Kick-off memo: pallet robot for food plants

Our customer, a food group with jar-filling plants, wants to stop moving finished pallets by forklift. We will develop a driverless robot that drives under a pallet on a stand, lifts it and takes it to the wrapper. Plan for 200 a year. It is a mid-priced product: cost matters, but a stopped filling line costs the customer more.

**Load.** 1,000 kg on a Euro pallet, 1,200 × 800 mm. Its runners are 100, 145 and 100 mm wide, with 100 mm high tunnels between them. Part pallets with 500 kg all on one end also occur.

**Stands.** These exist and stay. They hold the underside of the pallet's deck 765 mm above the floor. The way through is 900 mm wide up to 550 mm high, and 600 mm wide from there up to the pallet.

**Work**
- Travel at 1 m/s or more; lift in 3 s or less.
- Turn with its load in a 3.5 m aisle.
- Some wrappers need the pallet crossways while the robot holds it: turn it 90° against the robot's heading in 5 s or less.
- Run 7 hours on a charge from a 48 V battery, then recharge without an operator in 2 hours.

**Place**
- Level concrete with joints and hollows up to 5 mm.
- Dry hall. Whatever touches the pallet is wiped down wet.
- People walk in the same aisles, so ISO 3691-4 applies.

**Handling**
- No more than 350 kg empty, for the plants' service lifts.
- With a dead battery it must still be possible to clear it from the aisle without dismantling it.

Processes and suppliers are open.

**Design reasoning**

**What the stand and the pallet ask**

Robot and load weigh 1,285 kg, or 12.6 kN on the floor. The lift raises the load and about 100 kg of its own frame, deck and pedestal: 10.8 kN. The pallet rides 40 mm behind centre, so a part load on its rear end acts 340 mm behind the turning axis: 500 × 9.81 × 0.34 = 1.7 kN·m.

**Getting under the pallet**

1. *A low body with a narrow pedestal.* A fork truck layout would carry the load about 600 mm ahead of its wheels. Balancing that from 600 mm behind takes 1,000 kg, against 350 allowed. A body built up to pallet height cannot be 750 wide between arms 600 apart. So the 750 × 1,180 body stays low, and a 440 wide pedestal reaches up.

2. *Two rails in the pallet's tunnels.* The tunnels run from 72 to 300 mm off centre. Rails of 50 × 50 × 2 tube at 195 leave 97 and 80 mm beside them. Their tops stand at 735 lowered and 795 raised, 30 mm either side of the stand's 765. Each rail carries 4.9 kN over 1,100 mm, which overhang its legs by 255: 145 N·m on 5,900 mm³ is 25 MPa. Wet wiping makes the pedestal stainless 304.

**Keeping grip on an uneven floor**

3. *Load-sharing bogies instead of springs.* Two drive wheels at mid-length turn the robot on the spot. On a rigid frame with four castors they hang free in a hollow. Springs set for 4.3 kN of laden wheel load would lift the empty robot, which weighs 2.8 kN, off its castors. So each wheel shares a rocking 12 mm S355 arm with a rear castor, pivoted midway at y −230. Going forward, the wheels get 432/662 × 258/488 = 34.5% of a load centred over them, 4.3 kN. At a friction of 0.6 that holds 2.6 kN; the motors peak at 1.9.

4. *Front castors on a swaying beam.* The frame then stands on three points, and all six wheels stay loaded. The beam dips under the battery. At a castor's full 4.9 kN rating it bends with 4.9 × 235 = 1,150 N·m. Beside its bore that is 124 MPa on 9,300 mm³ of S355.

5. *Wheel drives.* Gathering speed at 0.3 m/s² takes 386 N, and rolling at 1.5% about 190 N. Each 400 W servo gives 1.27 × 28 × 0.9 = 32 N·m, so the pair pushes 640 N at the 200 mm wheels. The in-wheel reducer's bearings are rated for 800 kg; a wheel carries about 220.

**Lifting 60 mm in little height**

6. *Four cranks.* A scissor with 600 mm arms starting at 10° needs 10.8 / tan 10° = 61 kN. Cranks need 10.8 kN × 36 mm = 389 N·m at mid-stroke. Two shafts carry four cranks, whose rollers run in slotted yokes on the lift frame; one rod couples the shafts.

7. *36 mm throw through 113°.* A 30 mm throw would need half a turn, and the single rod would stand on a dead point at both ends. At 56° either way it keeps 70 × cos 56° = 39 mm of lever.

8. *Torque chain.* The 750 W motor could give the 80:1 reducer 172 N·m, so the drive is limited to the reducer's 120. Through the 4:1 gears that is 461 N·m, or 12.8 kN of lift. The worst shaft square carries about 300 N·m, 67 MPa in shear.

9. *Stops in the gear.* Just past the ends the cranks' lever shrinks to 16.5 mm, and the drive could push with 28 kN. Two hardened pins in the gear stall it against the chassis plate. The four guide posts' own stops bear the laden weight.

**Facing the pallet another way**

10. *A slewing ring between lift frame and deck.* It takes the 1.7 kN·m tilt in one bearing. The pallet's inertia is about 173 kg·m². Reaching 30°/s in 0.5 s takes 181 N·m; the third 400 W servo gives 1.27 × 200 × 0.9 = 229.

11. *Aluminium deck, 12 mm.* In steel it would weigh 47 kg more, most of the margin under 350.

**People in the aisle**

12. *Three laser scanners.* Two look out 185 mm above the floor through 20 mm slots round the front corners. The third looks back at 360, between cover and deck. The deck turns only while a 1.5 m radius is clear. Two safety edges ring the body, and a steel bar backs their ends across each drive wheel.

**Power and moving cables**

13. A 48 V, 40 Ah pack lies between the front castors. Copper strips at the rear charge it at 40 A and are dead away from the dock. The cables to the bogies and the lift frame have free loops, ducts take cables past the cranks, and a slip ring feeds the pallet sensors.

14. A key switch releases the wheel brakes from a separate standby battery. The front ribs have towing holes, behind the battery door.

**Making 200 a year**

- Chassis and lift frame: laser-cut plate, slotted together and welded. Bearing pads and ring seat are machined afterwards, since welding moves them.
- Brackets, bumper rails, wheel bars: laser-cut and bent.
- Shafts, pins, hubs, guide parts: turned; bearing journals ground.
- Gears and yokes: 42CrMo4, hardened and ground.
- Pedestal: sawn tube, welded.
- Side shells: flat ABS bent hot. The top cover, which slopes on all sides, is vacuum-formed.
- Tyres: moulded onto aluminium hubs.
- Bought: motors, reducers, slewing ring, pillow blocks, castors, battery, drives, scanners, safety edges.

**Assembly and service**

1. Weld, machine and paint both frames.
2. Lift in the castor beam and push its pin in from the front; slide the bogies on from the sides.
3. Fit castors, power units and scanners.
4. Lower in the lift shafts, then gearmotor, rod and guide posts.
5. Lower the lift frame, screw the rollers in through the yokes, and tighten the floating guide bushes last.
6. Slide in the electronics tray, connect the cables, level the scanners, fit bumpers and covers.
7. Fit deck, pedestal and battery.

The battery comes out through the front door and the electronics through the rear. Fuses have their own hatch. The turntable pinion is greased through a port in the deck.

**Check against the brief**

Three changes called for below, to the pick-up of part loads, to the castor wheels or wheel drives and to the rear scanner, are still missing from the model; no robot may be released until all three are in.

- 1,000 kg: met; 12.8 kN of lift against 10.8.
- 500 kg on one end: not met crossways, otherwise to be tested. The common centre of mass lies only some 30 mm ahead of the pivots. By estimate the front castors lift at 0.38 m/s², so the ramp is 0.3. Good wheel load put the pivots there, but this thin margin stays open until the pick-up is changed as below. Turned crossways, such a load brings the centre of mass about 30 mm outside the line from the beam's pin to a pivot, so the body would lean 2° onto a buffer. The robot must therefore lift such a pallet 200 mm nearer its heavy end, which brings the centre of mass in by 500 × 200 / 785 = 127 mm, and load cells under the pedestal must confirm this before it drives off. That costs the cells and a new place for the pallet sensors.
- Stand: met; 790 of the 900 over the stop buttons and 440 of the 600 over the pedestal. The 666 wide deck ends at 480 raised, below the 550. The lifted pallet leaves above the stand's arms.
- Stand height: met, 30 mm each way.
- 1 m/s: met, 1.12 at rated motor speed. Backing is held to 0.3.
- Lift in 3 s: met, 2.0 s plus ramps.
- 3.5 m aisle: met; the load sweeps 1.5 m, a part load lifted off-centre 1.9 m, and the guarded circle is 3.0 m.
- 90° in 5 s: met, 3.5 s. Crossways, the deck is 1,140 mm wide and does not fit a stand.
- 5 mm joints: the beam allows 16 mm between the front castors; rolling over edges is to be tested. Starting against a 5 mm edge is not met: under a centred load the front castors carry 4.4 kN and need 4.4 × 21.8 / 45 = 2.1 kN of push, and the motors peak at 1.9. Larger castor wheels or stronger wheel drives must be worked out.
- 7 hours: to be tested. 1,920 Wh allows a mean of 274 W, of which computer, safety controller and sensors take about 50. Steady laden travel needs 190 × 1.12 / 0.9 = 236 W at the motors, which is too much, so the customer must tell us its share of the shift, and the battery be sized to that.
- Recharge in 2 hours: to be tested; 40 Ah at 40 A is one hour plus taper.
- 350 kg: 285 estimated, to be weighed; 15% more would still pass.
- Dead battery: not shown. The brake release frees the wheels, but pushing the laden robot takes about 190 N plus the motors' drag through their reducers, which has to be measured; towing needs the battery door off. If the push is too hard, the towing holes must be made reachable with the door on.
- Wet wiping: to be tested.
- ISO 3691-4: not met at the rear, otherwise to be assessed. The rear scanner misses a person lying down, hence the slow backing. Stopping from it still takes 0.3² / (2 × 0.3) = 0.15 m, more than the bumper can give, so this scanner must come down to 185 mm like the front two, behind a slot in the rear panel. Its view past the charging contacts, and room among the electronics, have to be worked out. The pallet overhangs the bumper, so the scanners must stop the robot first. A part load lifted off-centre sticks out up to 200 mm further, 246 in all at the rear and, turned crossways, 840 − 379 = 461 at the side, and their fields must then grow by as much.
- Price: not costed.

design.py (build123d, millimetres) builds the pieces and their assembly, and ends with product, the parts list, where each made piece names the folder of its shop programs. Its other words: bodies: what moves as one, the first standing still; joins: how the copies of a body hold; joints: a tree, each at 0 in the pose drawn; stops: copies that meet at the end of a range; loops: pins that close a linkage; couples: gears, screws, belts and cables; rolls: how it runs on the floor; cables: drawn only; order: each copy with the way it comes from, and how far; show: about six seconds of the product at work; along: threaded on before the wire is fixed; slings: cloth or cord fast to two bodies; carries: the load of its use; yearly: how many are made in a year; spec: the ratings, loads, sizes and flows of such a product; drives: what moves each axis; tools: tool points with their payload; tolerances: datums, sizes and fits that matter, by piece. Part 1 of 5:

FILE: design.py
"""Pallet-lifting mobile robot for 1,000 kg: two load-sharing bogies of a drive wheel and a castor each, two front castors on a swaying beam, a crank lift, a turntable and a pedestal.

x is across, +y is forward, the charging end is the rear. It is drawn with the lift raised.
"""
import math

from build123d import *


# ---- Outside
WIDTH, LENGTH, CORNER = 750, 1180, 95
SHELL_Z, SHELL_TOP, SHELL_T = 80, 305, 4
REAR_SEAM, SEAM_GAP = 262, 1
FRONT_SEAM = 185
COVER_Z, COVER_TOP, COVER_T, COVER_SLOPE, COVER_BLEND = 305.5, 350, 3.7, 32, 20
OPENING = (544, 964, 100)  # the top cover's opening
BUMPER_Z, BUMPER_H, BUMPER_W, BUMPER_WALL, BUMPER_R, BUMPER_INSET = 54, 48, 26, 4, 6, 9  # it stands 4 proud of the shell
BUMPER_GAP, BUMPER_END, BUMPER_LEAD_Y, BUMPER_LEAD_D, RAIL_LEAD_HOLE = 1, 10, 180, 5, 10
LAMP_X, LAMP_Y, LENS_D, LENS_H, LENS_BAND, LENS_BORE, LENS_ROOM, LENS_SCREWS = 292, 510, 58, 24, 6, 36, 10, 47
CONTACT_X, CONTACT_Z, CONTACT_W, CONTACT_H, CONTACT_T = 82, 188, 122, 152, 20
CONTACT_SINK, CONTACT_SUNK = 8, 5
STRIP_W, STRIP_H, STRIP_T, STRIP_SUNK, STRIP_Z, STRIP_STUDS = 90, 28, 12, 11, (201, 145), 56
REFLECTOR_W, REFLECTOR_H, REFLECTOR_T, REFLECTOR_Z = 266, 24, 3, 67
LABEL, LABEL_T, LABEL_X, LABEL_Z = 95, 0.8, -204, 153
STOP_Y, POWER_Y, BUTTON_Z, BUTTON_HOLE, STOP_HEAD, COLLAR = 0, -205, 255, 22.3, 36, 29
RESET_Y, KEY_Y, INLET_Y, BUTTON_ROOM = -60, 60, -205, 4  # on the right side
HATCH_Y, HATCH_Z, HATCH_W, HATCH_H, HATCH_R, HATCH_HOLES = -315, 225, 130, 110, 6, 80  # over the fuses on the right side
SCAN_Z, SCAN_SLOT, SCAN_R, SCAN_FROM_Y, DOOR_WEB = 185, 20, 8, -220, 120  # a slot round each front corner and down its flank: low enough for a person lying down, too narrow for a hand
REAR_SCANNER_AT, REAR_SCAN_Z, REAR_SCANNER_HOLE = (-81, -540), 360, 50  # its black head looks out between top cover and deck
SPEAKER_Y, SPEAKER_Z, SPEAKER_HOLES, GRILLE, GRILLE_SLOT, GRILLE_PITCH = 320, 250, 56, (24, 40, 46, 40, 24), 4.5, 9  # on the right side
DECK_W, DECK_L, DECK_R, DECK_TOP, DECK_T, DECK_EDGE = 666, 1140, 50, 480, 12, 40
RIM_W, RIM_WALL, RIM_R = 12, 2, 3  # the section of the deck's soft rim
DECK_PLUG, DECK_PLUG_D, DECK_SINK = (-235, -440), 20, 9
EDGE_BREAK = 0.4  # on both faces of the deck, the base plate, the castor beam and the foot clamp; it is cut but not drawn
TUBE, TUBE_WALL, TUBE_R, PEDESTAL_X, PEDESTAL_Y, PEDESTAL_TOP, RAIL_L = 50, 2, 4, 195, 295, 795, 1160
TAB_T, LOCATOR_L, LOCATOR_W, DOWEL_X, END_T = 6, 84, 40, 285, 4
FOOT_TAB, FOOT_TAB_Y, FOOT_BOLT_X, FOOT_BOLTS, FOOT_WASHER = (50, 110), 195, 140, 70, (16, 8.4, 1.6)
VENT_D, VENT_Y, GRIP_W, GRIP_L, GRIP_T = 8, -263, 40, 1100, 2
DOWEL_HOLE, LOCATOR_HOLE = 9.97, 10.5
SENSOR_H, SENSOR_T, SENSOR_Z, SENSOR_SCREWS = 70, 26, 744, [(-14, 766), (14, 766)]
SENSOR_PLUG_Z = 724  # below the rail
PALLET_W, PALLET_L, PALLET_H, PALLET_DECK, PALLET_Y = 800, 1200, 150, 50, -40

# ---- Chassis
BASE_Z, BASE_T, BASE_INSET, BASE_TAIL_W = 37, 3, 29, 440
PLATE_Z, PLATE_T = 160, 8
WEB_X, WEB_T, WEB_L, BULKHEAD_Y, REAR_BULKHEAD_Y, BULKHEAD_W = 124, 5, 1120, 305, -335, 680
CROSS, CROSS_WALL, CROSS_Y, CROSS_HOLES = 40, 5, (-540, -265, 100, 540), 160
BAY_FRONT, BAY_REAR, GEAR_BAY = 85, -235, (92, -178)
GUSSET_Y, GUSSET_FOOT, GUSSET_REACH, TOW_D, TOW_AT = 540, 28, 133, 30, (36, 70)
WHEEL_BAY_X, WHEEL_BAY_L = 242, 206
SHIELD_X, SHIELD_T, SHIELD_L, SHIELD_H, SHIELD_FOOT, SHIELD_SCREWS = 346, 2, 160, 37, (21, 250), [(12, -115), (12, 115)]
POST_W, POST_T, POST_R, POST_FOOT, POST_CRANK, POST_KNEE, POST_REACH, POST_HOLES = 36, 4, 4, 66, 203, 297, 76, 22
POST_SIDE_Y, POST_HOLE_Z = (-420, -140, 140, 420), (222, 287)
STRIP_FOOT, HATCH_STRIP_FOOT, SHELL_TAB_Y, TAB_HOLE_Z, SEAM_HOLE_Z = 88, 150, 200, (98, 148), (98, 287)
RAIL_T, RAIL_R, RAIL_Z, RAIL_TOP, RAIL_TAB, RAIL_TAB_L, RAIL_SCREW_IN = 3, 3, 42, 78, 30, 34, 46
RAIL_TAB_Y, RAIL_TAB_X, RAIL_TAB_HOLE, CLINCH_HOLE = (140, 285), 170, 7.5, 8.7
BAR_T, BAR_L, BAR_TOP, BAR_TAB, BAR_TAB_L, BAR_FLANGE = 4, 252, 87, 22, 30, 20
ESTOP_T, ESTOP_FACE, ESTOP_SPAN, ESTOP_H, ESTOP_FOOT, ESTOP_KNEE = 5, 370, 215, 70, (280, 335), 207
TRAY_T, TRAY_R, TRAY_W, TRAY_LIP = 2, 2, 234, 24
BATTERY_W, BATTERY_L, BATTERY_H, BATTERY_LUG = 228, 416, 128, 5
BATTERY_PLUGS, HOOK_D, HOOK_NECK, HOOK_H = [(x, 184) for x in (-88, -58, -28)], 19, 10, 9
BRACKET_W, BRACKET_H, BRACKET_T, BRACKET_BAR = 328, 184, 4, 72
CLEAT_X, CLEAT_H, CLEAT_T, CLEAT_HOLES = 153, 60, 6, 36

# ---- Running gear
WHEEL_D, WHEEL_W, TREAD, TRACK = 200, 65, 12, 620
WHEEL_RATIO, WHEEL_FACE, WHEEL_WEB, WHEEL_PILOT, WHEEL_PCD = 28, 64, 8, 40, 80
ARM_X, ARM_T, ARM_H, ARM_TIP, ARM_TIP_H, ARM_HEEL, ARM_TAIL = 252, 12, 64, 135, 30.5, -300, -390
DRIVE_BOSS, DRIVE_PILOT, DRIVE_PCD, DRIVE_NECK = 128, 80, 102, 30
PIVOT_Y, PIVOT_BOSS, PIVOT_PILOT, PIVOT_PCD, PIVOT_FLANGE, PIVOT_L = -230, 96, 56, 76, 8, 66  # the pivots are the rear tipping line, midway between wheel and castor
PIN_D, JOURNAL_D, PIN_FLOAT, PIN_WASHER, PIN_WASHER_T = 35, 30, 0.2, 44, 5
PIN_FLANGE, PIN_FLANGE_T, PIN_PCD, PIN_PILOT_L, PIN_PILOT_PLAY = 79, 10, 62, 10, 0.1
PLAIN_D, PLAIN_L, PLAIN_FLANGE, PLAIN_FLANGE_T = 36, 25, 44, 3
BLOCK_X, BLOCK_T, BLOCK_NOSE, BLOCK_BORE, BLOCK_WINDOW, BLOCK_WINDOW_AT = 220, 12, 55, 40, (40, 70, 15), (-66, 0)
BUFFER_D, BUFFER_H, BUFFER_Y, PAD_BUFFERS, ROCK = 25, 11, 120, (540, 810), 3
CASTOR_X, CASTOR_Y, CASTOR_D, CASTOR_TRAIL, CASTOR_W, CASTOR_H, CASTOR_PLATE_T, CASTOR_HOLES, CASTOR_ROOM = 235, 460, 100, 28, 56, 125, 8, (80, 105), 184
CASTOR_PAD_T, CASTOR_PAD, CASTOR_PAD_NOSE, CASTOR_PAD_NECK = 15, (108, 132), (44, 106), 86

# ---- The front castors' beam, which sways on a lengthwise pin under the battery
SWAY, SWAY_Z, SWAY_T, SWAY_H, SWAY_R, SWAY_FACE_W, SWAY_HUB_L, SWAY_FLOAT = 2, 57, 50, 40, 12, 50, 48, 0.5
SWAY_KNEES, HORN_X, HORN_ROOT, HORN_TOP, HORN_R = ((120, 13), (135, -10)), (150, 173), 62, 90, 3  # from the pin: inner edge, then outer edge
SWAY_PAD_NOSE, SWAY_PAD_NECK, SWAY_PAD_PLAY = (82, 85), 72, 0.5
SWAY_PIN_D, SWAY_PIN_L, SWAY_PIN_THREAD, SWAY_PIN_WAY, SWAY_FLAT, SWAY_FLAT_W, SWAY_SET_L = 20, 90, 12, 22, 8, 10, 12
SWAY_BORE, SWAY_BUSH_L, SWAY_BUSH_FLANGE = 26, 17, 32
CHEEK_T, CHEEK_L, WEB_ARCH = 15, 270, 60

# ---- Lift
STROKE, THROW, LEVER = 60, 36, 70
SHAFT_Y, SHAFT_D, SHAFT_END, SQUARE, SQUARE_R, CRANK_X, CRANK_T, CRANK_HUB = 270, 40, 37, 28, 1.5, 215, 20, 60  # a square carries up to 290 N m
SQUARE_PLAY, FLAT_BAND = 0.12, 0.04  # across a square's flats, which its set screw takes up; and plus or minus on each flat
PILLOW_X, PILLOW_H, PILLOW_L, PILLOW_W, PILLOW_FOOT, PILLOW_BOLTS, PILLOW_HOLE, PAD_T = 165, 49.2, 184, 54, 18, 137, 17, 19  # UCP208
PAD_STOCK, PAD_DOWEL, PAD_DOWEL_L, PAD_DOWEL_IN, PILLOW_DOWEL = 20, 6, 20, 12, 83
LIFT_MODULE, GEAR_TEETH, LIFT_PINION_TEETH, LIFT_RATIO, BACKLASH = 2.5, 80, 20, 80, 0.12
GEAR_X, GEAR_W, GEAR_HUB_D, GEAR_HUB_L, GEAR_HOLES = 95, 25, 66, 41, (2 * LEVER, 8, 30)  # a key reaches the rod's pin through one hole
STOP_PIN_D, STOP_PIN_L, STOP_PIN_R = 16, 36, 78  # in the gear; they land on the chassis plate over a web
LIFT_PINION_X, LIFT_PINION_W, LIFT_PINION_BORE = 93.5, 28, 20
MOUNT_X, MOUNT_T, MOUNT_L, MOUNT_EAR, MOUNT_PILOT, MOUNT_PCD, MOUNT_BOLTS, MOUNT_DOWEL, MOUNT_PAD_W = 70, 20, 180, 20, 60, 76, (-70, -54, 54, 70), 83, 24
ROD_X, ROD_T, ROD_H, ROD_EYE, ROD_BORE, ROD_PIN = 201, 12, 20, 36, 20, 16
FOLLOWER_D, YOKE_T, YOKE_W, YOKE_BOLTS, YOKE_BOLT_Z, YOKE_TOP = 35, 15, 80, 46, (352, 398), 415
LIFT_Z, LIFT_T, LIFT_GAP = 428, 4, 8
BEAM_X, BEAM_T, BEAM_Z, BEAM_L, BEAM_HOLES = 253, 6, 335, 820, (-175, -55, 0, 55, 165)
RIB_Y, RIB_T, RIB_H, RIB_BELLY, RIB_TAPER = 112, 8, 60, 80, (150, 190)  # the cross beams meet the ring seat at its quarter points
LUG_T, LUG_W, LUG_REACH, LUG_TAB, LUG_TAB_AT, LUG_FLOAT = 8, 74, 74, 24, 52, 2.5
GUIDE_X, GUIDE_Y, GUIDE_THREAD, GUIDE_D, GUIDE_PLAY = 235, 430, 20, 25, 0.4
BUSH_D, BUSH_L, BUSH_LAND, BUSH_RELIEF, BUSH_FLANGE, BUSH_FLANGE_T, BUSH_PCD, BUSH_WASHER = 35, 50, 20, 27, 62, 10, 51, (15, 5.3, 2)  # the short land lets a post lean by a degree
FOOT_D, FOOT_T, FOOT_BOSS, FOOT_PCD, FOOT_FLOOR, FOOT_SINK, FOOT_SUNK = 70, 9, 38, 54, 20, 18, 11
OVERRUN, STOP_D, STOP_T, WASHER_D, WASHER_T = 2, 32, 8, 34, 3  # the hard stops lie 2 beyond each end of the stroke
SWITCH_X, SWITCH_Z, SWITCH_BRACKET_W, SWITCH_L, SWITCH_GAP = -276, (185, 226), 40, 45, 2  # a yoke covers the lower switch when the lift is down, and is clear of the upper one when it is up

# ---- Turntable
TURN_MODULE, RING_TEETH, TURN_PINION_TEETH, TURN_RATIO = 3, 136, 17, 25
RING_BORE, RING_RACE, RING_H, RING_STEP, RING_INNER_PCD, RING_OUTER_PCD = 300, 350, 30, 4, 324, 376
SEAT_D, SEAT_BORE, SEAT_T, SEAT_SPIGOT, SEAT_EARS, BRIDGE_W, BRIDGE_T = 352, 284, 25, 3, 260, 50, 3
TURN_PINION_Z, TURN_PINION_W, TURN_PINION_BORE, TURN_DROP, TURN_REACH = 439, 21, 16, 73, 70
HOME_Y, SLIP_D, SLIP_PCD, GROMMET_D = -285, 22, 35, 22
NIPPLE_TURN, NIPPLE_HOLE, PORT_Y, PORT_D, PORT_COVER, PORT_COVER_T, PORT_HOLES = 60, 18, 226, 70, (110, 80), 2, 92
FENCE_W, FENCE_L, FENCE_Y, FENCE_R, FENCE_T, FENCE_H = 436, 486, 25, 200, 2, 32
GUARD_T, GUARD_PLEAT, CLAMP_T, CLAMP_W, TOP_CLAMP_IN, FOOT_CLAMP_OUT, FOOT_SCREW_OUT = 0.8, 22, 1.5, 18, 29, 37, 35  # the clamps squeeze 1 mm of fabric to 0.8

# ---- Servo motors: frame, pilot, bolt circle, screw, shaft, shaft length, stator, brake and encoder lengths
SERVO_400 = (60, 50, 70, 5, 14, 30, 85, 38, 27)
SERVO_750 = (80, 70, 90, 6, 19, 35, 100, 42, 28)
SERVO_FLANGE, LIFT_REDUCER_L, GLANDS = 7, 115, [(0, 17), (0, 0), (0, -17)]

# ---- Electrics: place, size, and where the plugs sit on top
PANEL_T, PANEL_W = 5, 240
DRIVE_X, DRIVE_SIZE, DRIVE_PLUGS = 150, (96, 116, 40), [(x, y) for x in (-30, 0, 30) for y in (-40, 0, 40)]
FUSES_AT, FUSES_SIZE, FUSES_PLUGS = (312, HATCH_Y), (56, 96, 30), [(x, y) for x in (-14, 14) for y in (-30, 0, 30)]
CONTACTOR_AT, CHARGER_AT, CONTACTOR_SIZE = (-64, 0), (245, -528), (56, 72, 52)
CONTACTOR_PLUGS = [(x, y) for x in (-14, 14) for y in (-24, 0, 24)]
PRECHARGE_AT, PRECHARGE_SIZE, PRECHARGE_PLUGS = (-165, 130), (56, 40, 30), [(-14, 0), (14, 0)]
JUNCTION_AT, JUNCTION_SIZE, JUNCTION_PLUGS = (0, -80), (36, 60, 16), [(0, y) for y in (-20, 0, 20)]
CONVERTER_AT, CONVERTER_SIZE, CONVERTER_PLUGS = (-258, -528), (96, 56, 34), [(-28, 0), (28, 0)]
COMPUTER_AT, COMPUTER_SIZE = (-30, -338), (160, 88, 46)
COMPUTER_PLUGS = [(x, -26) for x in (-62, -37, -12, 13, 38, 63)]
SAFETY_AT, SAFETY_SIZE = (-62, -462), (100, 104, 56)
SAFETY_PLUGS = [(x, y) for y in (-39, -13, 13, 39) for x in (-36, -18, 0, 18, 36)]
RELEASE_AT, RELEASE_SIZE, RELEASE_PLUGS = (294, 230), (56, 110, 56), [(x, y) for y in (-38, -12) for x in (-14, 14)]
EAR, EAR_T, PLUG_H = 12, 3, 10
BOARD_AT, BOARD_SIZE, BOARD_T, BOARD_HOLES, BOARD_LIFT, BOARD_PLUG_H = (58, -462), (100, 110), 1.6, (90, 100), 8, 2
BOARD_PLUGS = [(-33, 42), (-11, 42), (11, 42), (-32, 2), (14, -12), (32, 2), (-27, -44), (-9, -44), (9, -44), (27, -44), (0, -28), (33, 42)]
CAMERA_HOLES, CAMERA_WINDOW = 36, 76
SCANNER_X, SCANNER_Y, SCANNER_W, SCANNER_H, SCANNER_WELL = 305, 522, 80, 48, 80
REAR_SCANNER_W, REAR_SCANNER_BODY, REAR_SCANNER_HEAD, REAR_SCANNER_BEAM, REAR_SCANNER_H = 56, 40, 44, 72, 86
HANGER_W, HANGER_LEG, HANGER_FOOT_X, HANGER_FOOT, HANGER_HOLES, HANGER_DOWEL, HANGER_DOWELS, STAND_SHIFT = 30, -46, -69, (20, 68), 20, 5, 54, 12
LEVEL_HEAD, LEVEL_PCD, LEVEL_GAP, JACK_TURN, JACK_L = 60, 46, 3, 30, 8  # a twelfth of a jack screw's turn tilts a scanner by 0.1 degrees
CLIP_REACH, CLIP_T, CLIP_W, PILLARS, CLIP_BORES = 13, 1.5, 12, (50, 100), (8, 5)
SLEEVE_D = 10
DUCT_W, DUCT_H, DUCT_L, DUCT_WALL, SIDE_DUCT_X, MID_DUCT = 35, 16, 170, 1, 216.5, (18, -185)
LEAD_HOLE, LEAD_BORE, LEAD_AT, BUMPER_LEAD_X = 28, 20, (46, -78), 320

# ---- Standard sizes
PITCH = {3: 0.5, 4: 0.7, 5: 0.8, 6: 1, 8: 1.25, 10: 1.5, 12: 1.75, 14: 2}
CLEAR = {3: 3.4, 4: 4.5, 5: 5.5, 6: 6.6, 8: 9, 10: 11, 12: 13.5}
CAP_HEAD = {3: 5.5, 4: 7, 5: 8.5, 6: 10, 8: 13, 10: 16, 12: 18, 14: 21}
BUTTON_HEAD = {3: 5.7, 4: 7.6, 5: 9.5, 6: 10.5}
HEX_KEY = {3: 2.5, 4: 3, 5: 4, 6: 5, 8: 6, 10: 8, 12: 10, 14: 12}
SMALL_KEY = {3: 2, 4: 2.5, 5: 3, 6: 4, 8: 5}
KEYS = {16: (5, 5, 3, 2.3), 20: (6, 6, 3.5, 2.8), 40: (12, 8, 5, 3.3)}  # DIN 6885: width, height, depth in shaft and hub
SLIP_FIT, GEAR_KEY_L = 0.04, 40
DOWEL_TIGHT, DOWEL_FREE = -0.02, 0.03  # of a reamed hole
DOWEL_CUT, DOWEL_SLIDE = 0.15, 2  # the second dowel of a pair stands in a slot that points at the first: its play if laser-cut, and its play lengthwise

# ---- Worked out
SIDES = (-1, 1)
CORNERS = [(sx, sy) for sy in SIDES for sx in SIDES]
FLOOR, PLATE_TOP, LIFT_TOP = BASE_Z + BASE_T, PLATE_Z + PLATE_T, LIFT_Z + LIFT_T
CROSS_TOP, DECK_Z, AXLE_Z, ARM_FACE = FLOOR + CROSS, DECK_TOP - DECK_T, WHEEL_D / 2, ARM_X + ARM_T
POST_INSET, POST_TOP = SHELL_T + POST_T, COVER_TOP - COVER_T
RAIL_INSET = BUMPER_INSET + BUMPER_W / 2 + RAIL_T / 2
SHAFT_Z = PLATE_TOP + PAD_T + PILLOW_H
SWING, FULL_SWING = (math.degrees(math.asin((STROKE / 2 + more) / THROW)) for more in (0, OVERRUN))
FOLLOWER_NEAR = THROW * math.cos(math.radians(FULL_SWING))
FOLLOWER_Y, FOLLOWER_Z = -THROW * math.cos(math.radians(SWING)), SHAFT_Z + STROKE / 2
ROD_Y, ROD_Z = LEVER * math.sin(math.radians(SWING)), SHAFT_Z + LEVER * math.cos(math.radians(SWING))
YOKE_Y, YOKE_X = -(FOLLOWER_NEAR + THROW) / 2, BEAM_X - YOKE_T
YOKE_SLOT = (THROW - FOLLOWER_NEAR + FOLLOWER_D + 3, FOLLOWER_D + 0.3)
STOP_PIN_TURN = FULL_SWING - math.degrees(math.asin((SHAFT_Z - PLATE_TOP - STOP_PIN_D / 2) / STOP_PIN_R))
LIFT_MOTOR_Y = -SHAFT_Y + LIFT_MODULE * (GEAR_TEETH + LIFT_PINION_TEETH) / 2
LIFT_PINION_TURN = 180 + 180 / LIFT_PINION_TEETH + SWING % (360 / GEAR_TEETH) * GEAR_TEETH / LIFT_PINION_TEETH
TURN_MOTOR_Y, TURN_PINION_TURN = TURN_MODULE * (RING_TEETH + TURN_PINION_TEETH) / 2, 270 + 180 / TURN_PINION_TEETH
FOOT_H, GUIDE_L = BEAM_Z - BUSH_L - STROKE - OVERRUN - PLATE_TOP, BEAM_Z + OVERRUN - PLATE_TOP - FOOT_FLOOR
BLOCK_FACE, ARM_MIDDLE = BLOCK_X + BLOCK_T, ARM_X + ARM_T / 2
PIN_SHOULDER, PIN_END = ARM_X - BLOCK_FACE - PLAIN_FLANGE_T - PIN_FLOAT, ARM_X - BLOCK_FACE + PIVOT_L + PLAIN_FLANGE_T + PIN_FLOAT
CHEEK_GAP = SWAY_HUB_L + 2 * (PLAIN_FLANGE_T + SWAY_FLOAT)
CHEEK_Y, CHEEK_SPAN = (CHEEK_GAP + CHEEK_T) / 2, CHEEK_GAP + 2 * CHEEK_T
PAD_TOP, RING_Z = PLATE_TOP + PAD_T, DECK_Z - RING_H - RING_STEP
SEAT_Z, SLIP_Z = RING_Z + SEAT_SPIGOT - SEAT_T, RING_Z + SEAT_SPIGOT + BRIDGE_T
WHEEL_SEAT = ARM_FACE + WHEEL_FACE - (TRACK - WHEEL_W) / 2
BRACKET_Y, PANEL_TOP = -LENGTH / 2 + CONTACT_T, CROSS_TOP + PANEL_T
CROSS_L = 2 * WEB_X - 0.4
RAIL_Z0 = PEDESTAL_TOP - GRIP_T - TUBE
SCANNER_TOP, REAR_SCANNER_BASE = SCAN_Z - PLATE_TOP + SCANNER_H, REAR_SCAN_Z - PLATE_TOP - REAR_SCANNER_BEAM
HANGER_TOP, STAND_TOP = SCANNER_TOP + LEVEL_GAP, REAR_SCANNER_BASE - LEVEL_GAP - POST_T
BAR_X = WIDTH / 2 - RAIL_INSET - (RAIL_T + BAR_T) / 2
LIFT_NOSE, HOME_NOSE = -SWITCH_X + POST_T - BEAM_X - SWITCH_GAP, DECK_Z - 8 - LIFT_Z - SWITCH_GAP
UP, DOWN, RIGHT, LEFT, AHEAD, BEHIND = (0, 0, 1), (0, 0, -1), (1, 0, 0), (-1, 0, 0), (0, 1, 0), (0, -1, 0)
ON_FLOOR, UNDER = (Align.CENTER, Align.CENTER, Align.MIN), (Align.CENTER, Align.CENTER, Align.MAX)
CUT = Mode.SUBTRACT


def circle_of(d, count, start=0, centre=(0, 0)):
    turns = [math.radians(start + 360 * k / count) for k in range(count)]
    return [(centre[0] + d / 2 * math.cos(a), centre[1] + d / 2 * math.sin(a)) for a in turns]


def grid_of(w, h, centre=(0, 0)):
    return [(centre[0] + sx * w / 2, centre[1] + sy * h / 2) for sx, sy in CORNERS]


def ears_of(size, centre=(0, 0)):
    """The four screws of an electrical unit."""
    return grid_of(size[0] - 16, size[1] + EAR, centre)


def at(x, y, z, way=UP, turn=0):
    """A place whose z points that way; on a wall its y points up."""
    right = (1, 0, 0) if way[2] else (-way[1], way[0], 0)
    return Location(Plane((x, y, z), right, way)) * Rot(0, 0, turn)


def across(side, x, y, z, turn=0):
    """A place on the left (-1) or right (1) side, facing outward."""
    return at(side * x, y, z, (side, 0, 0), turn)


def upright(side, x, t, y, z, turn=0):
    """The place of a plate that stands from x to x + t on that side; its x points forward on both."""
    return at(min(side * x, side * (x + t)), y, z, RIGHT, turn)


def on(place, spots, z=0, flip=False):
    return [place * Pos(x, y, z) * Rot(180 * flip, 0, 0) for x, y in spots]


# ---- Hole patterns
ORIGIN = Location()
GUIDES = grid_of(2 * GUIDE_X, 2 * GUIDE_Y)
CASTORS, REAR_CASTORS = [(s * CASTOR_X, CASTOR_Y) for s in SIDES], [(s * ARM_MIDDLE, -CASTOR_Y) for s in SIDES]
CASTOR_SCREWS, REAR_CASTOR_SCREWS = ([p for c in pair for p in grid_of(*CASTOR_HOLES, c)] for pair in (CASTORS, REAR_CASTORS))
FOOT_SCREWS = [p for c in GUIDES for p in circle_of(FOOT_PCD, 4, 0, c)]
BUSH_SCREWS = [p for c in GUIDES for p in circle_of(BUSH_PCD, 2, 0, c)]
BUFFERS = [(s * ARM_MIDDLE, BUFFER_Y) for s in SIDES] + grid_of(*PAD_BUFFERS)
PIN_SCREWS = circle_of(PIN_PCD, 4, 45)
MOUNT_AT = (MOUNT_X + MOUNT_T / 2, LIFT_MOTOR_Y)
MOUNT_SCREWS = [(MOUNT_AT[0], LIFT_MOTOR_Y + y) for y in MOUNT_BOLTS]
PILLOWS = [(sx, sy * SHAFT_Y) for sx, sy in CORNERS]
LAMPS = grid_of(2 * LAMP_X, 2 * LAMP_Y)
LAMP_SCREWS = circle_of(LENS_SCREWS, 2)
POSTS = [at(s * (WIDTH / 2 - SHELL_T), y, 0, (s, 0, 0)) for s in SIDES for y in POST_SIDE_Y]
POSTS += [at(sx * FRONT_SEAM, sy * (LENGTH / 2 - SHELL_T), 0, (0, sy, 0)) for sx, sy in CORNERS]
SEAM_STRIPS = [at(s * REAR_SEAM, SHELL_T - LENGTH / 2, 0, BEHIND) for s in SIDES]
SHELL_TABS = [across(s, WIDTH / 2 - SHELL_T, SHELL_TAB_Y, 0) for s in SIDES] + [at(s * FRONT_SEAM, LENGTH / 2 - SHELL_T, 0, AHEAD) for s in SIDES]
HATCH_STRIPS = [across(1, WIDTH / 2 - SHELL_T, HATCH_Y + k * HATCH_W / 2, 0) for k in SIDES]
HATCH_HOLE_Z = [HATCH_Z + k * HATCH_HOLES / 2 for k in SIDES]
HATCH_SCREWS, HATCH_FRAME_SCREWS = (grid_of(HATCH_W + k * POST_HOLES, HATCH_HOLES) for k in SIDES)
HATCH, SPEAKER = across(1, WIDTH / 2, HATCH_Y, HATCH_Z), across(1, WIDTH / 2, SPEAKER_Y, SPEAKER_Z)
SPEAKER_SCREWS = grid_of(SPEAKER_HOLES, SPEAKER_HOLES)
POST_TOP_IN = (WIDTH - OPENING[0]) / 2 - FOOT_SCREW_OUT - SHELL_T
SIDE_SCREWS = [(y + POST_HOLES / 2, z) for y in POST_SIDE_Y for z in POST_HOLE_Z] + [(SHELL_TAB_Y + POST_HOLES / 2, z) for z in TAB_HOLE_Z]
COVER_SCREWS = [(s * (OPENING[0] / 2 + FOOT_SCREW_OUT), y) for s in SIDES for y in POST_SIDE_Y]
COVER_SCREWS += grid_of(2 * FRONT_SEAM, LENGTH - 2 * (SHELL_T + POST_TOP_IN))
GUARD_SCREWS = [(s * (OPENING[0] / 2 - TOP_CLAMP_IN), y) for s in SIDES for y in (-360, -120, 120, 360)]
GUARD_SCREWS += grid_of(220, OPENING[1] - 2 * TOP_CLAMP_IN)
RAIL_TABS = [(s * (WIDTH / 2 - RAIL_SCREW_IN), -y) for s in SIDES for y in RAIL_TAB_Y] + [(s * RAIL_TAB_X, RAIL_SCREW_IN - LENGTH / 2) for s in SIDES]
RAIL_SCREWS = RAIL_TABS + [(-x, -y) for x, y in RAIL_TABS]
BAR_SCREWS = grid_of(WIDTH - 2 * RAIL_SCREW_IN, BAR_L - BAR_TAB)
CONTACT_SCREWS = grid_of(CONTACT_W - 16, CONTACT_H - 16)
STRIP_SCREWS = [(k * STRIP_STUDS / 2, z - CONTACT_Z) for z in STRIP_Z for k in SIDES]
PEDESTAL_SCREWS = [(x, y + k * FOOT_BOLTS / 2) for x, y in grid_of(2 * FOOT_BOLT_X, 2 * FOOT_TAB_Y) for k in SIDES]
LOCATOR_Y = PEDESTAL_Y + TUBE / 2 - TUBE_R - LOCATOR_W / 2
DOWELS = [(s * DOWEL_X, -s * LOCATOR_Y) for s in SIDES]
YOKE_HOLES, YOKE_DOWELS = ([(way * k * YOKE_BOLTS / 2, z - FOLLOWER_Z) for k, z in zip(SIDES, YOKE_BOLT_Z)] for way in SIDES)
RING_SCREWS, BRIDGE_SCREWS = circle_of(RING_INNER_PCD, 12), circle_of(SEAT_EARS, 2)
NIPPLES, PORT_SCREWS = circle_of(RING_OUTER_PCD, 2, NIPPLE_TURN), circle_of(PORT_HOLES, 2, 0, (0, PORT_Y))
SWITCH_Y = -SHAFT_Y + YOKE_Y + YOKE_W / 2 - 7
SWITCH_FEET = [(-28, k * 11) for k in SIDES]
SCANNERS = [at(s * SCANNER_X, SCANNER_Y, PLATE_TOP, UP, 90 - s * 45) for s in SIDES]
REAR_SCANNER = Pos(*REAR_SCANNER_AT, PLATE_TOP)
HANGER_FEET = [p * Pos(HANGER_FOOT_X, 0) for p in SCANNERS] + [REAR_SCANNER * Pos(HANGER_FOOT_X, STAND_SHIFT)]
HANGER_SCREWS, HANGER_PINS = ([tuple(p.position)[:2] for foot in HANGER_FEET for p in on(foot, circle_of(span, 2, 90))] for span in (HANGER_HOLES, HANGER_DOWELS))
PULL_SCREWS, JACK_SCREWS = circle_of(LEVEL_PCD, 3), circle_of(LEVEL_PCD, 3, JACK_TURN)
PILLOW_SCREWS = [(s * PILLOW_X, y + k * PILLOW_BOLTS / 2) for s, y in PILLOWS for k in SIDES]
PAD_DOWELS = [(s * PILLOW_X, y + s * PILLOW_DOWEL) for s, y in PILLOWS] + [(MOUNT_AT[0], LIFT_MOTOR_Y + k * MOUNT_DOWEL) for k in SIDES]
SHIELDS = [at(s * SHIELD_X, 0, PLATE_TOP, UP, 90 - s * 90) for s in SIDES]
SHIELD_HOLES = [tuple(p.position)[:2] for place in SHIELDS for p in on(place, SHIELD_SCREWS)]
CLEAT_Z = PLATE_Z - CLEAT_H / 2
CLEAT_SCREWS = grid_of(2 * CLEAT_X, CLEAT_HOLES, (0, CLEAT_Z - CONTACT_Z))
SHORT_PILLARS = [at(136, 420, PLATE_TOP, UP, 90)]  # each holds the still end of a cable's loop
LONG_PILLARS = [at(0, -62, PLATE_TOP), at(-153, -390, PLATE_TOP, UP, -90)]
PILLAR_HOLES = [tuple(p.position)[:2] for p in SHORT_PILLARS + LONG_PILLARS]
LEAD_HOLES = [(s * LEAD_AT[0], LEAD_AT[1]) for s in SIDES] + [(s * BUMPER_LEAD_X, -s * BUMPER_LEAD_Y) for s in SIDES]
DUCTS = grid_of(2 * SIDE_DUCT_X, 2 * SHAFT_Y) + [(s * MID_DUCT[0], MID_DUCT[1]) for s in SIDES]  # under each crank, and under the lift's motor and rear shaft
DRIVES_AT = [(s * DRIVE_X, 6) for s in SIDES]
PLATE_UNITS = [*((DRIVE_SIZE, p) for p in DRIVES_AT), (FUSES_SIZE, FUSES_AT), (CONTACTOR_SIZE, CONTACTOR_AT), (CONTACTOR_SIZE, CHARGER_AT), (CONVERTER_SIZE, CONVERTER_AT), (RELEASE_SIZE, RELEASE_AT), (PRECHARGE_SIZE, PRECHARGE_AT)]
PLATE_UNIT_SCREWS = [p for unit in PLATE_UNITS for p in ears_of(*unit)]
PANEL_UNIT_SCREWS = ears_of(COMPUTER_SIZE, COMPUTER_AT) + ears_of(SAFETY_SIZE, SAFETY_AT)
BOARD_SCREWS = grid_of(*BOARD_HOLES) + [(0, 0)]
BOARD_POSTS = [(BOARD_AT[0] + x, BOARD_AT[1] + y) for x, y in BOARD_SCREWS]
PANEL_SCREWS = [(k * CROSS_HOLES / 2, y) for y in CROSS_Y[:2] for k in SIDES]
BATTERY_SCREWS = [(k * CROSS_HOLES / 2, y) for y in CROSS_Y[2:] for k in SIDES]
BATTERY_Y = sum(CROSS_Y[2:]) / 2

# ---- Centre lines of the bent pieces
POST_LINE = [(POST_FOOT, PLATE_TOP), (POST_FOOT, POST_CRANK), (POST_T / 2, POST_CRANK), (POST_T / 2, POST_KNEE), (POST_TOP - POST_KNEE, POST_TOP - POST_T / 2), (POST_REACH, POST_TOP - POST_T / 2)]
SHIELD_LINE = [(SHIELD_FOOT[0], SHIELD_T / 2), (0, SHIELD_T / 2), (0, SHIELD_H)]
POST_PLANE = Plane((0, 0, 0), DOWN, RIGHT)
TRAY_LINE = [(-TRAY_W / 2, TRAY_LIP), (-TRAY_W / 2, TRAY_T / 2), (TRAY_W / 2, TRAY_T / 2), (TRAY_W / 2, TRAY_LIP)]
TRAY_L = CROSS_Y[3] - CROSS_Y[2] + CROSS - 10
BAR_LINE = [(BAR_X - BAR_TAB_L, FLOOR + BAR_T / 2), (BAR_X, FLOOR + BAR_T / 2), (BAR_X, BAR_TOP - BAR_T / 2), (BAR_X + BAR_FLANGE, BAR_TOP - BAR_T / 2)]
ESTOP_LINE = [(ESTOP_FOOT[0], -ESTOP_SPAN / 2), (ESTOP_FACE - ESTOP_T / 2, -ESTOP_SPAN / 2), (ESTOP_FACE - ESTOP_T / 2, ESTOP_SPAN / 2), (ESTOP_FOOT[0], ESTOP_SPAN / 2)]
SWITCH_LINE = [(-40, POST_T / 2), (-POST_T / 2, POST_T / 2), (-POST_T / 2, SWITCH_Z[1] - PLATE_TOP + 16)]
SHELL_LINE = [(REAR_SEAM + SEAM_GAP / 2, (SHELL_T - LENGTH) / 2), ((WIDTH - SHELL_T) / 2, (SHELL_T - LENGTH) / 2), ((WIDTH - SHELL_T) / 2, (LENGTH - SHELL_T) / 2), (FRONT_SEAM + SEAM_GAP / 2, (LENGTH - SHELL_T) / 2)]


def hanger_line(top):
    return [(HANGER_FOOT_X, POST_T / 2), (HANGER_LEG, POST_T / 2), (HANGER_LEG, top + POST_T / 2), (0, top + POST_T / 2)]


def u_line(w, l, gap):
    """Half of a rectangle, open toward +y."""
    return [(w / 2, -gap), (w / 2, -l / 2), (-w / 2, -l / 2), (-w / 2, -gap)]


RAIL_LINE = u_line(WIDTH - 2 * RAIL_INSET, LENGTH - 2 * RAIL_INSET, BUMPER_GAP)
BUMPER_LINE = u_line(WIDTH - 2 * BUMPER_INSET, LENGTH - 2 * BUMPER_INSET, BUMPER_GAP)
RIM_LINE = u_line(DECK_W - RIM_W, DECK_L - RIM_W, 0.25)
FENCE_LINE = u_line(FENCE_W, FENCE_L, 0.25)


# ---- Features
def outline(inset, mode=Mode.ADD):
    RectangleRounded(WIDTH - 2 * inset, LENGTH - 2 * inset, CORNER - inset, mode=mode)


def opening(out, mode=Mode.ADD):
    RectangleRounded(OPENING[0] + 2 * out, OPENING[1] + 2 * out, OPENING[2] + out, mode=mode)


def holes(spots, d):
    with Locations(*spots):
        Circle(d / 2, mode=CUT)


def window(spots, w, h, r):
    with Locations(*spots):
        RectangleRounded(w, h, r, mode=CUT)


def dowel_slot(spots, width, turn=0, mode=CUT):
    with Locations(*spots):
        SlotCenterToCenter(DOWEL_SLIDE, width, rotation=turn, mode=mode)


def bore(places, d, depth):
    """Flat-bottomed holes that go down each place's z."""
    with Locations(*places):
        Cylinder(d / 2, depth, align=UNDER, mode=CUT)


def tapped(places, d, depth):
    """Blind threads, drilled two pitches deeper."""
    bore(places, d, depth)
    bore(places, d - PITCH[d], depth + 2 * PITCH[d])


def section(points):
    """The half section (radius, z) of a round piece."""
    with BuildSketch(Plane.XZ) as sketch:
        with BuildLine():
            Polyline(*points, close=True)
        make_face()
    return sketch.sketch


def bent(plane, line, t, r):
    """The section of a strip of thickness t along a centre line, with inside radius r."""
    with BuildSketch(plane) as sketch:
        with BuildLine():
            FilletPolyline(*line, radius=r + t / 2)
        trace(line_width=t)
    return sketch.sketch


def teeth(module, count, backlash=BACKLASH):
    """An involute gear's outline, 20 degrees, with a tooth on +x."""
    pitch, pressure = module * count / 2, math.radians(20)
    base, tip, root = pitch * math.cos(pressure), pitch + module, pitch - 1.25 * module
    involute = lambda r: math.tan(a := math.acos(min(base / r, 1))) - a
    half = lambda r: (math.pi * module / 2 - backlash) / (2 * pitch) + involute(pitch) - involute(r)
    spot = lambda r, a: Vector(r * math.cos(a), r * math.sin(a))
    low, step, edges = max(base, root), 2 * math.pi / count, []
    flank = [low, (low + tip) / 2, tip]
    for a in (k * step for k in range(count)):
        rise, fall = ([spot(r, a + k * half(r)) for r in flank] for k in SIDES)
        edges += [Edge.make_three_point_arc(*rise), Edge.make_line(rise[-1], fall[-1]), Edge.make_three_point_arc(*fall)]
        edges.append(Edge.make_line(spot(root, a + half(low)), spot(root, a + step - half(low))))
        if low > root:
            edges += [Edge.make_line(spot(root, a + k * half(low)), spot(low, a + k * half(low))) for k in SIDES]
    return Face(Wire(edges))


def turned(points):
    with BuildPart() as part:
        revolve(section(points), Axis.Z)
    return part.part


# ======== Chassis: one weldment, MIG welded and powder coated
def make_base_plate():
    with BuildPart() as part:
        with BuildSketch():
            outline(BASE_INSET)
            holes(CASTORS, CASTOR_ROOM)
            with Locations(*[(x + s * 100, y) for s, (x, y) in zip(SIDES, REAR_CASTORS)]):
                SlotCenterToCenter(200, CASTOR_ROOM, mode=CUT)
            with Locations(*[(s * WIDTH / 2, -LENGTH / 2) for s in SIDES]):
                Rectangle(WIDTH - BASE_TAIL_W, LENGTH - 2 * CASTOR_Y, mode=CUT)
            with Locations((0, CASTOR_Y)):
                Rectangle(2 * CASTOR_X, CHEEK_SPAN, mode=CUT)
            window([(s * (WHEEL_BAY_X + 100), 0) for s in SIDES], 200, WHEEL_BAY_L, 12)
            window([(0, 0)], CAMERA_WINDOW, CAMERA_WINDOW, 10)
            holes(RAIL_SCREWS, CLINCH_HOLE)
            holes(BAR_SCREWS, RAIL_TAB_HOLE)
        extrude(amount=BASE_T)
    return part.part


def make_web():
    """Its rear half is closed, and keeps the castors' dirt out of the control bay. In front it rests on the beam cheeks, and arches over the castor beam."""
    high = PLATE_Z - FLOOR
    with BuildPart() as part:
        with BuildSketch():
            Rectangle(WEB_L, high, align=(Align.CENTER, Align.MIN))
            window([(0, high / 2)], 116, 98, 12)
            window([(185, high / 2 + 12)], 130, 56, 20)
            window([(CASTOR_Y, 0)], CHEEK_GAP + 4, 2 * WEB_ARCH, 6)
            with Locations((CASTOR_Y, 0)):
                Rectangle(CHEEK_SPAN + 0.4, 2 * CROSS, mode=CUT)
            with Locations((REAR_BULKHEAD_Y, 0), (BULKHEAD_Y, 0)):
                Rectangle(WEB_T + 0.4, 2 * CROSS + 0.4, mode=CUT)
        extrude(amount=WEB_T)
    return part.part


def make_bulkhead(width=BULKHEAD_W, windows=(-250, 250)):
    high = PLATE_Z - FLOOR
    with BuildPart() as part:
        with BuildSketch():
            Rectangle(width, high, align=(Align.CENTER, Align.MIN))
            with Locations((0, CROSS)):
                Rectangle(2 * (WEB_X + WEB_T) + 0.4, high, align=(Align.CENTER, Align.MIN), mode=CUT)
            for x in windows:
                window([(x, high / 2)], 110, 60, 20)
        extrude(amount=WEB_T)
    return part.part


def make_rear_bulkhead():
    """It ends at the pivot blocks; the bogies pass outside it."""
    return make_bulkhead(2 * BLOCK_FACE, ())


def make_castor_rib():
    """It props the third side of the corner over a front castor; its hole takes a towing hook."""
    high = PLATE_Z - FLOOR
    with BuildPart() as part:
        with BuildSketch():
            Polygon((0, 0), (GUSSET_FOOT, 0), (GUSSET_REACH, high - 20), (GUSSET_REACH, high), (0, high), align=None)
            holes([TOW_AT], TOW_D)
        extrude(amount=WEB_T)
    return part.part


def square_tube(size, wall, r):
    RectangleRounded(size, size, r)
    RectangleRounded(size - 2 * wall, size - 2 * wall, r - wall, mode=CUT)


def make_cross_tube():
    """All four are alike; the beam pin and its reamer pass through the front one."""
    with BuildPart() as part:
        with BuildSketch(Plane.YZ):
            square_tube(CROSS, CROSS_WALL, 2 * CROSS_WALL)
        extrude(amount=CROSS_L / 2, both=True)
        bore(on(ORIGIN, [(k * CROSS_HOLES / 2, 0) for k in SIDES], CROSS / 2), 5, 2 * CROSS_WALL)
        bore([at(0, CROSS / 2, SWAY_Z - FLOOR - CROSS / 2, AHEAD)], SWAY_PIN_WAY, CROSS)
    return part.part


def make_beam_cheek():
    """The two are welded under the webs with a gauge block between them, and then reamed in line for the beam pin."""
    low = BASE_Z - SWAY_Z
    with BuildPart() as part:
        with BuildSketch():
            with Locations((0, low)):
                Rectangle(CHEEK_L, CROSS_TOP - BASE_Z, align=(Align.CENTER, Align.MIN))
            Circle(SWAY_PIN_D / 2, mode=CUT)
        extrude(amount=CHEEK_T)
        bore([at(0, low, CHEEK_T / 2, BEHIND)], 6, -low)
    return part.part

def make_chassis_plate():
    with BuildPart() as part:
        with BuildSketch():
            outline(POST_INSET)
            window([(0, BAY_FRONT + 300), (0, BAY_REAR - 300)], 2 * WEB_X - 8, 600, 10)
            window([((GEAR_BAY[0] + WEB_X - 2) / 2, GEAR_BAY[1] - 110)], WEB_X - 2 - GEAR_BAY[0], 220, 14)
            with Locations((0, BRACKET_Y + BRACKET_T)):
                Rectangle(BRACKET_W + 2, 60, align=(Align.CENTER, Align.MAX), mode=CUT)
            window([(s * (WHEEL_BAY_X + 100), 0) for s in SIDES], 200, WHEEL_BAY_L, 12)
            window([(s * 375, 395) for s in SIDES], 104, 130, 20)
            holes(LEAD_HOLES, LEAD_HOLE)
            holes(grid_of(CAMERA_HOLES, CAMERA_HOLES), CLEAR[5] + 0.3)
            holes(FOOT_SCREWS + BUFFERS + HANGER_SCREWS + PILLAR_HOLES, 6)
            holes(HANGER_PINS, HANGER_DOWEL + DOWEL_TIGHT)
            holes(PILLOW_SCREWS, PILLOW_HOLE)  # room for the taps
            with Locations(*[(MOUNT_AT[0], LIFT_MOTOR_Y + k * sum(MOUNT_BOLTS[2:]) / 2) for k in SIDES]):
                SlotCenterToCenter(MOUNT_BOLTS[3] - MOUNT_BOLTS[2], CLEAR[8], rotation=90, mode=CUT)
            holes([(s * SCANNER_X, SCANNER_Y) for s in SIDES], SCANNER_WELL)
            holes([(SWITCH_X + x, SWITCH_Y + y) for x, y in SWITCH_FEET] + SHIELD_HOLES, 5)
            holes(PLATE_UNIT_SCREWS, 4)
        extrude(amount=PLATE_T)
    return part.part


def make_bearing_pad():
    """All five pads are faced, tapped and reamed in one set-up after welding: their dowels fix the gears' centres and the rod's length.

    A pillow block has one dowel only: its shaft lines it up.
    """
    with BuildPart() as part:
        with BuildSketch():
            RectangleRounded(PILLOW_W, PILLOW_L, 10)
            holes([(0, k * PILLOW_BOLTS / 2) for k in SIDES], 14)
            holes([(0, PILLOW_DOWEL)], PAD_DOWEL + DOWEL_TIGHT)
        extrude(amount=PAD_T)
    return part.part


def make_mount_pad():
    with BuildPart() as part:
        with BuildSketch():
            RectangleRounded(MOUNT_PAD_W, MOUNT_L, 4)
            holes([(0, y) for y in MOUNT_BOLTS], 8)
            holes([(0, k * MOUNT_DOWEL) for k in SIDES], PAD_DOWEL + DOWEL_TIGHT)
        extrude(amount=PAD_T)
    return part.part


def screw_rows(heights):
    return [(k * POST_HOLES / 2, z) for k in SIDES for z in heights]


def make_cover_post():
    """It stands inboard of the scanners' beams, and is cranked out to the shell above them."""
    with BuildPart() as part:
        extrude(bent(POST_PLANE, POST_LINE, POST_T, POST_R), POST_W / 2, both=True)
        bore(on(ORIGIN, screw_rows(POST_HOLE_Z)), 4, POST_T)
        bore([at(0, POST_TOP, -POST_TOP_IN, AHEAD)], 4, POST_T)
    return part.part


def make_seam_strip(top=POST_KNEE, heights=SEAM_HOLE_Z, foot=STRIP_FOOT):
    with BuildPart() as part:
        with BuildSketch():
            with Locations((0, foot)):
                RectangleRounded(POST_W, top - foot, 2, align=(Align.CENTER, Align.MIN))
            holes(screw_rows(heights), 4)
        extrude(amount=POST_T)
    return part.part


def make_shell_tab():
    """It holds the shell below the scanners' slot."""
    return make_seam_strip(PLATE_TOP, TAB_HOLE_Z)


def make_hatch_strip():
    """It stands behind a seam of the fuse hatch, and holds hatch and shell."""
    return make_seam_strip(POST_KNEE, HATCH_HOLE_Z, HATCH_STRIP_FOOT)


ESTOP_LOW, ESTOP_HIGH = (BUTTON_Z + k * ESTOP_H / 2 for k in SIDES)
ESTOP_LEG = [(ESTOP_FOOT[1], ESTOP_HIGH), (ESTOP_FOOT[0], ESTOP_KNEE), (ESTOP_FOOT[0], PLATE_TOP), (ESTOP_FOOT[1], PLATE_TOP), (ESTOP_FOOT[1], ESTOP_KNEE), (ESTOP_FOOT[1] + ESTOP_LOW - ESTOP_KNEE, ESTOP_LOW)]


def make_stop_bracket():
    """It straddles a drive wheel and carries the stop button, so that a kick goes into the chassis; its feet stand inboard of the scanners' beams."""
    with BuildPart() as part:
        extrude(bent(Plane.XY.offset(PLATE_TOP), ESTOP_LINE, ESTOP_T, ESTOP_T), ESTOP_HIGH - PLATE_TOP, dir=UP)
        with BuildSketch(Plane.XZ):
            Polygon(*ESTOP_LEG, (WIDTH / 2, ESTOP_LOW), (WIDTH / 2, ESTOP_HIGH), align=None)
        extrude(amount=ESTOP_SPAN, both=True, mode=Mode.INTERSECT)
        bore([across(1, ESTOP_FACE, y, BUTTON_Z) for y in (RESET_Y, STOP_Y, KEY_Y)], BUTTON_HOLE, ESTOP_T)
    return part.part


def make_bracket_cleat():
    with BuildPart() as part:
        with BuildSketch():
            with Locations((WEB_X - CLEAT_X, 0)):
                Rectangle(BRACKET_W / 2 - WEB_X, CLEAT_H, align=(Align.MIN, Align.CENTER))
            holes([(0, k * CLEAT_HOLES / 2) for k in SIDES], 6)
            holes([(CONTACT_X + CONTACT_SCREWS[1][0] - CLEAT_X, CONTACT_Z + CONTACT_SCREWS[1][1] - CLEAT_Z)], 7)  # room for a screw's tip
        extrude(amount=CLEAT_T)
    return part.part


def make_contact_bracket():
    """Four screws free it, and the control bay is open."""
    with BuildPart() as part:
        with BuildSketch():
            with Locations((0, (BRACKET_BAR - BRACKET_H) / 2)):
                RectangleRounded(BRACKET_W, BRACKET_BAR, 6)
            with Locations((CONTACT_X, 0)):
                RectangleRounded(CONTACT_W + 16, BRACKET_H, 6)
            window([(CONTACT_X, sum(STRIP_Z) / 2 - CONTACT_Z)], STRIP_STUDS + 22, STRIP_Z[0] - STRIP_Z[1] + 36, 8)
            holes([(CONTACT_X + x, y) for x, y in CONTACT_SCREWS], 4)
            holes(CLEAT_SCREWS, CLEAR[6])
        extrude(amount=BRACKET_T)
    return part.part


def make_wheel_guard():
    """It stands between the scanners' slot and the drive wheel."""
    with BuildPart() as part:
        extrude(bent(Plane.XZ, SHIELD_LINE, SHIELD_T, SHIELD_T), SHIELD_L / 2, both=True)
        with BuildSketch():
            with Locations((SHIELD_FOOT[0], 0)):
                Rectangle(SHIELD_FOOT[0] - 2.5 * SHIELD_T, SHIELD_FOOT[1], align=(Align.MAX, Align.CENTER))
            holes(SHIELD_SCREWS, CLEAR[5])
        extrude(amount=SHIELD_T)
    return part.part


def make_battery_tray():
    with BuildPart() as part:
        extrude(bent(Plane.XZ, TRAY_LINE, TRAY_T, TRAY_R), TRAY_L / 2, both=True)
        bore(on(Pos(0, -BATTERY_Y), BATTERY_SCREWS, TRAY_T), CLEAR[6], TRAY_T)
    return part.part


HOOK_OUTSIDE = [(HOOK_NECK / 2, 0), (HOOK_NECK / 2, BATTERY_LUG + 0.5), (HOOK_D / 2 - 1.5, BATTERY_LUG + 0.5), (HOOK_D / 2, BATTERY_LUG + 2), (HOOK_D / 2, HOOK_H)]


def make_battery_hook():
    """The notched flange of the battery, or of the electronics panel, slides under its head."""
    return turned([(CLEAR[5] / 2, 0), *HOOK_OUTSIDE, (CLEAR[5] / 2, HOOK_H)])


def make_bumper_rail():
    """A rolled strip; six tabs reach under the base plate."""
    tab = [(0, RAIL_Z + 1), (0, BASE_Z - RAIL_T / 2), (-RAIL_TAB_L, BASE_Z - RAIL_T / 2)]
    x, y = RAIL_LINE[1]
    planes = [Plane((s * x, -k, 0), (s, 0, 0), (0, -s, 0)) for s in SIDES for k in RAIL_TAB_Y] + [Plane((s * RAIL_TAB_X, y, 0), BEHIND, LEFT) for s in SIDES]
    with BuildPart() as part:
        extrude(bent(Plane.XY.offset(RAIL_Z), RAIL_LINE, RAIL_T, CORNER - RAIL_INSET - RAIL_T / 2), RAIL_TOP - RAIL_Z, dir=UP)
        for plane in planes:
            extrude(bent(plane, tab, RAIL_T, RAIL_R), RAIL_TAB / 2, both=True)
        bore(on(ORIGIN, RAIL_TABS, BASE_Z), RAIL_TAB_HOLE, RAIL_T)
        bore([at(x + RAIL_T / 2, -BUMPER_LEAD_Y, BUMPER_Z, RIGHT)], RAIL_LEAD_HOLE, RAIL_T)
    return part.part


def make_wheel_bar():
    """It spans a wheel bay behind the ends of both bumper rails, stiffened by a flange over them; two screws free it for a wheel change."""
    with BuildPart() as part:
        extrude(bent(Plane.XZ, BAR_LINE, BAR_T, BAR_T), BAR_L / 2, both=True)
        with Locations((0, 0, FLOOR)):
            Box(WIDTH, BAR_L - 2 * BAR_TAB, 2 * BAR_T, align=ON_FLOOR, mode=CUT)
        bore(on(ORIGIN, BAR_SCREWS[1::2], FLOOR + BAR_T), 6, BAR_T)
    return part.part


def make_electronics_panel():
    """A tray: two hooks hold its front edge and two screws its rear, and it slides out backward."""
    with BuildPart() as part:
        with BuildSketch():
            with Locations((0, sum(CROSS_Y[:2]) / 2)):
                RectangleRounded(PANEL_W - 8, CROSS_Y[1] - CROSS_Y[0] + 26, 8)
            holes(PANEL_SCREWS[:2], CLEAR[5] + 0.5)
            with Locations(*[(x, y + 10) for x, y in PANEL_SCREWS[2:]]):
                SlotCenterToCenter(22, HOOK_NECK + 1, rotation=90, mode=CUT)
            holes(PANEL_UNIT_SCREWS, 4)
            holes(BOARD_POSTS, 3)
        extrude(amount=PANEL_T)
    return part.part
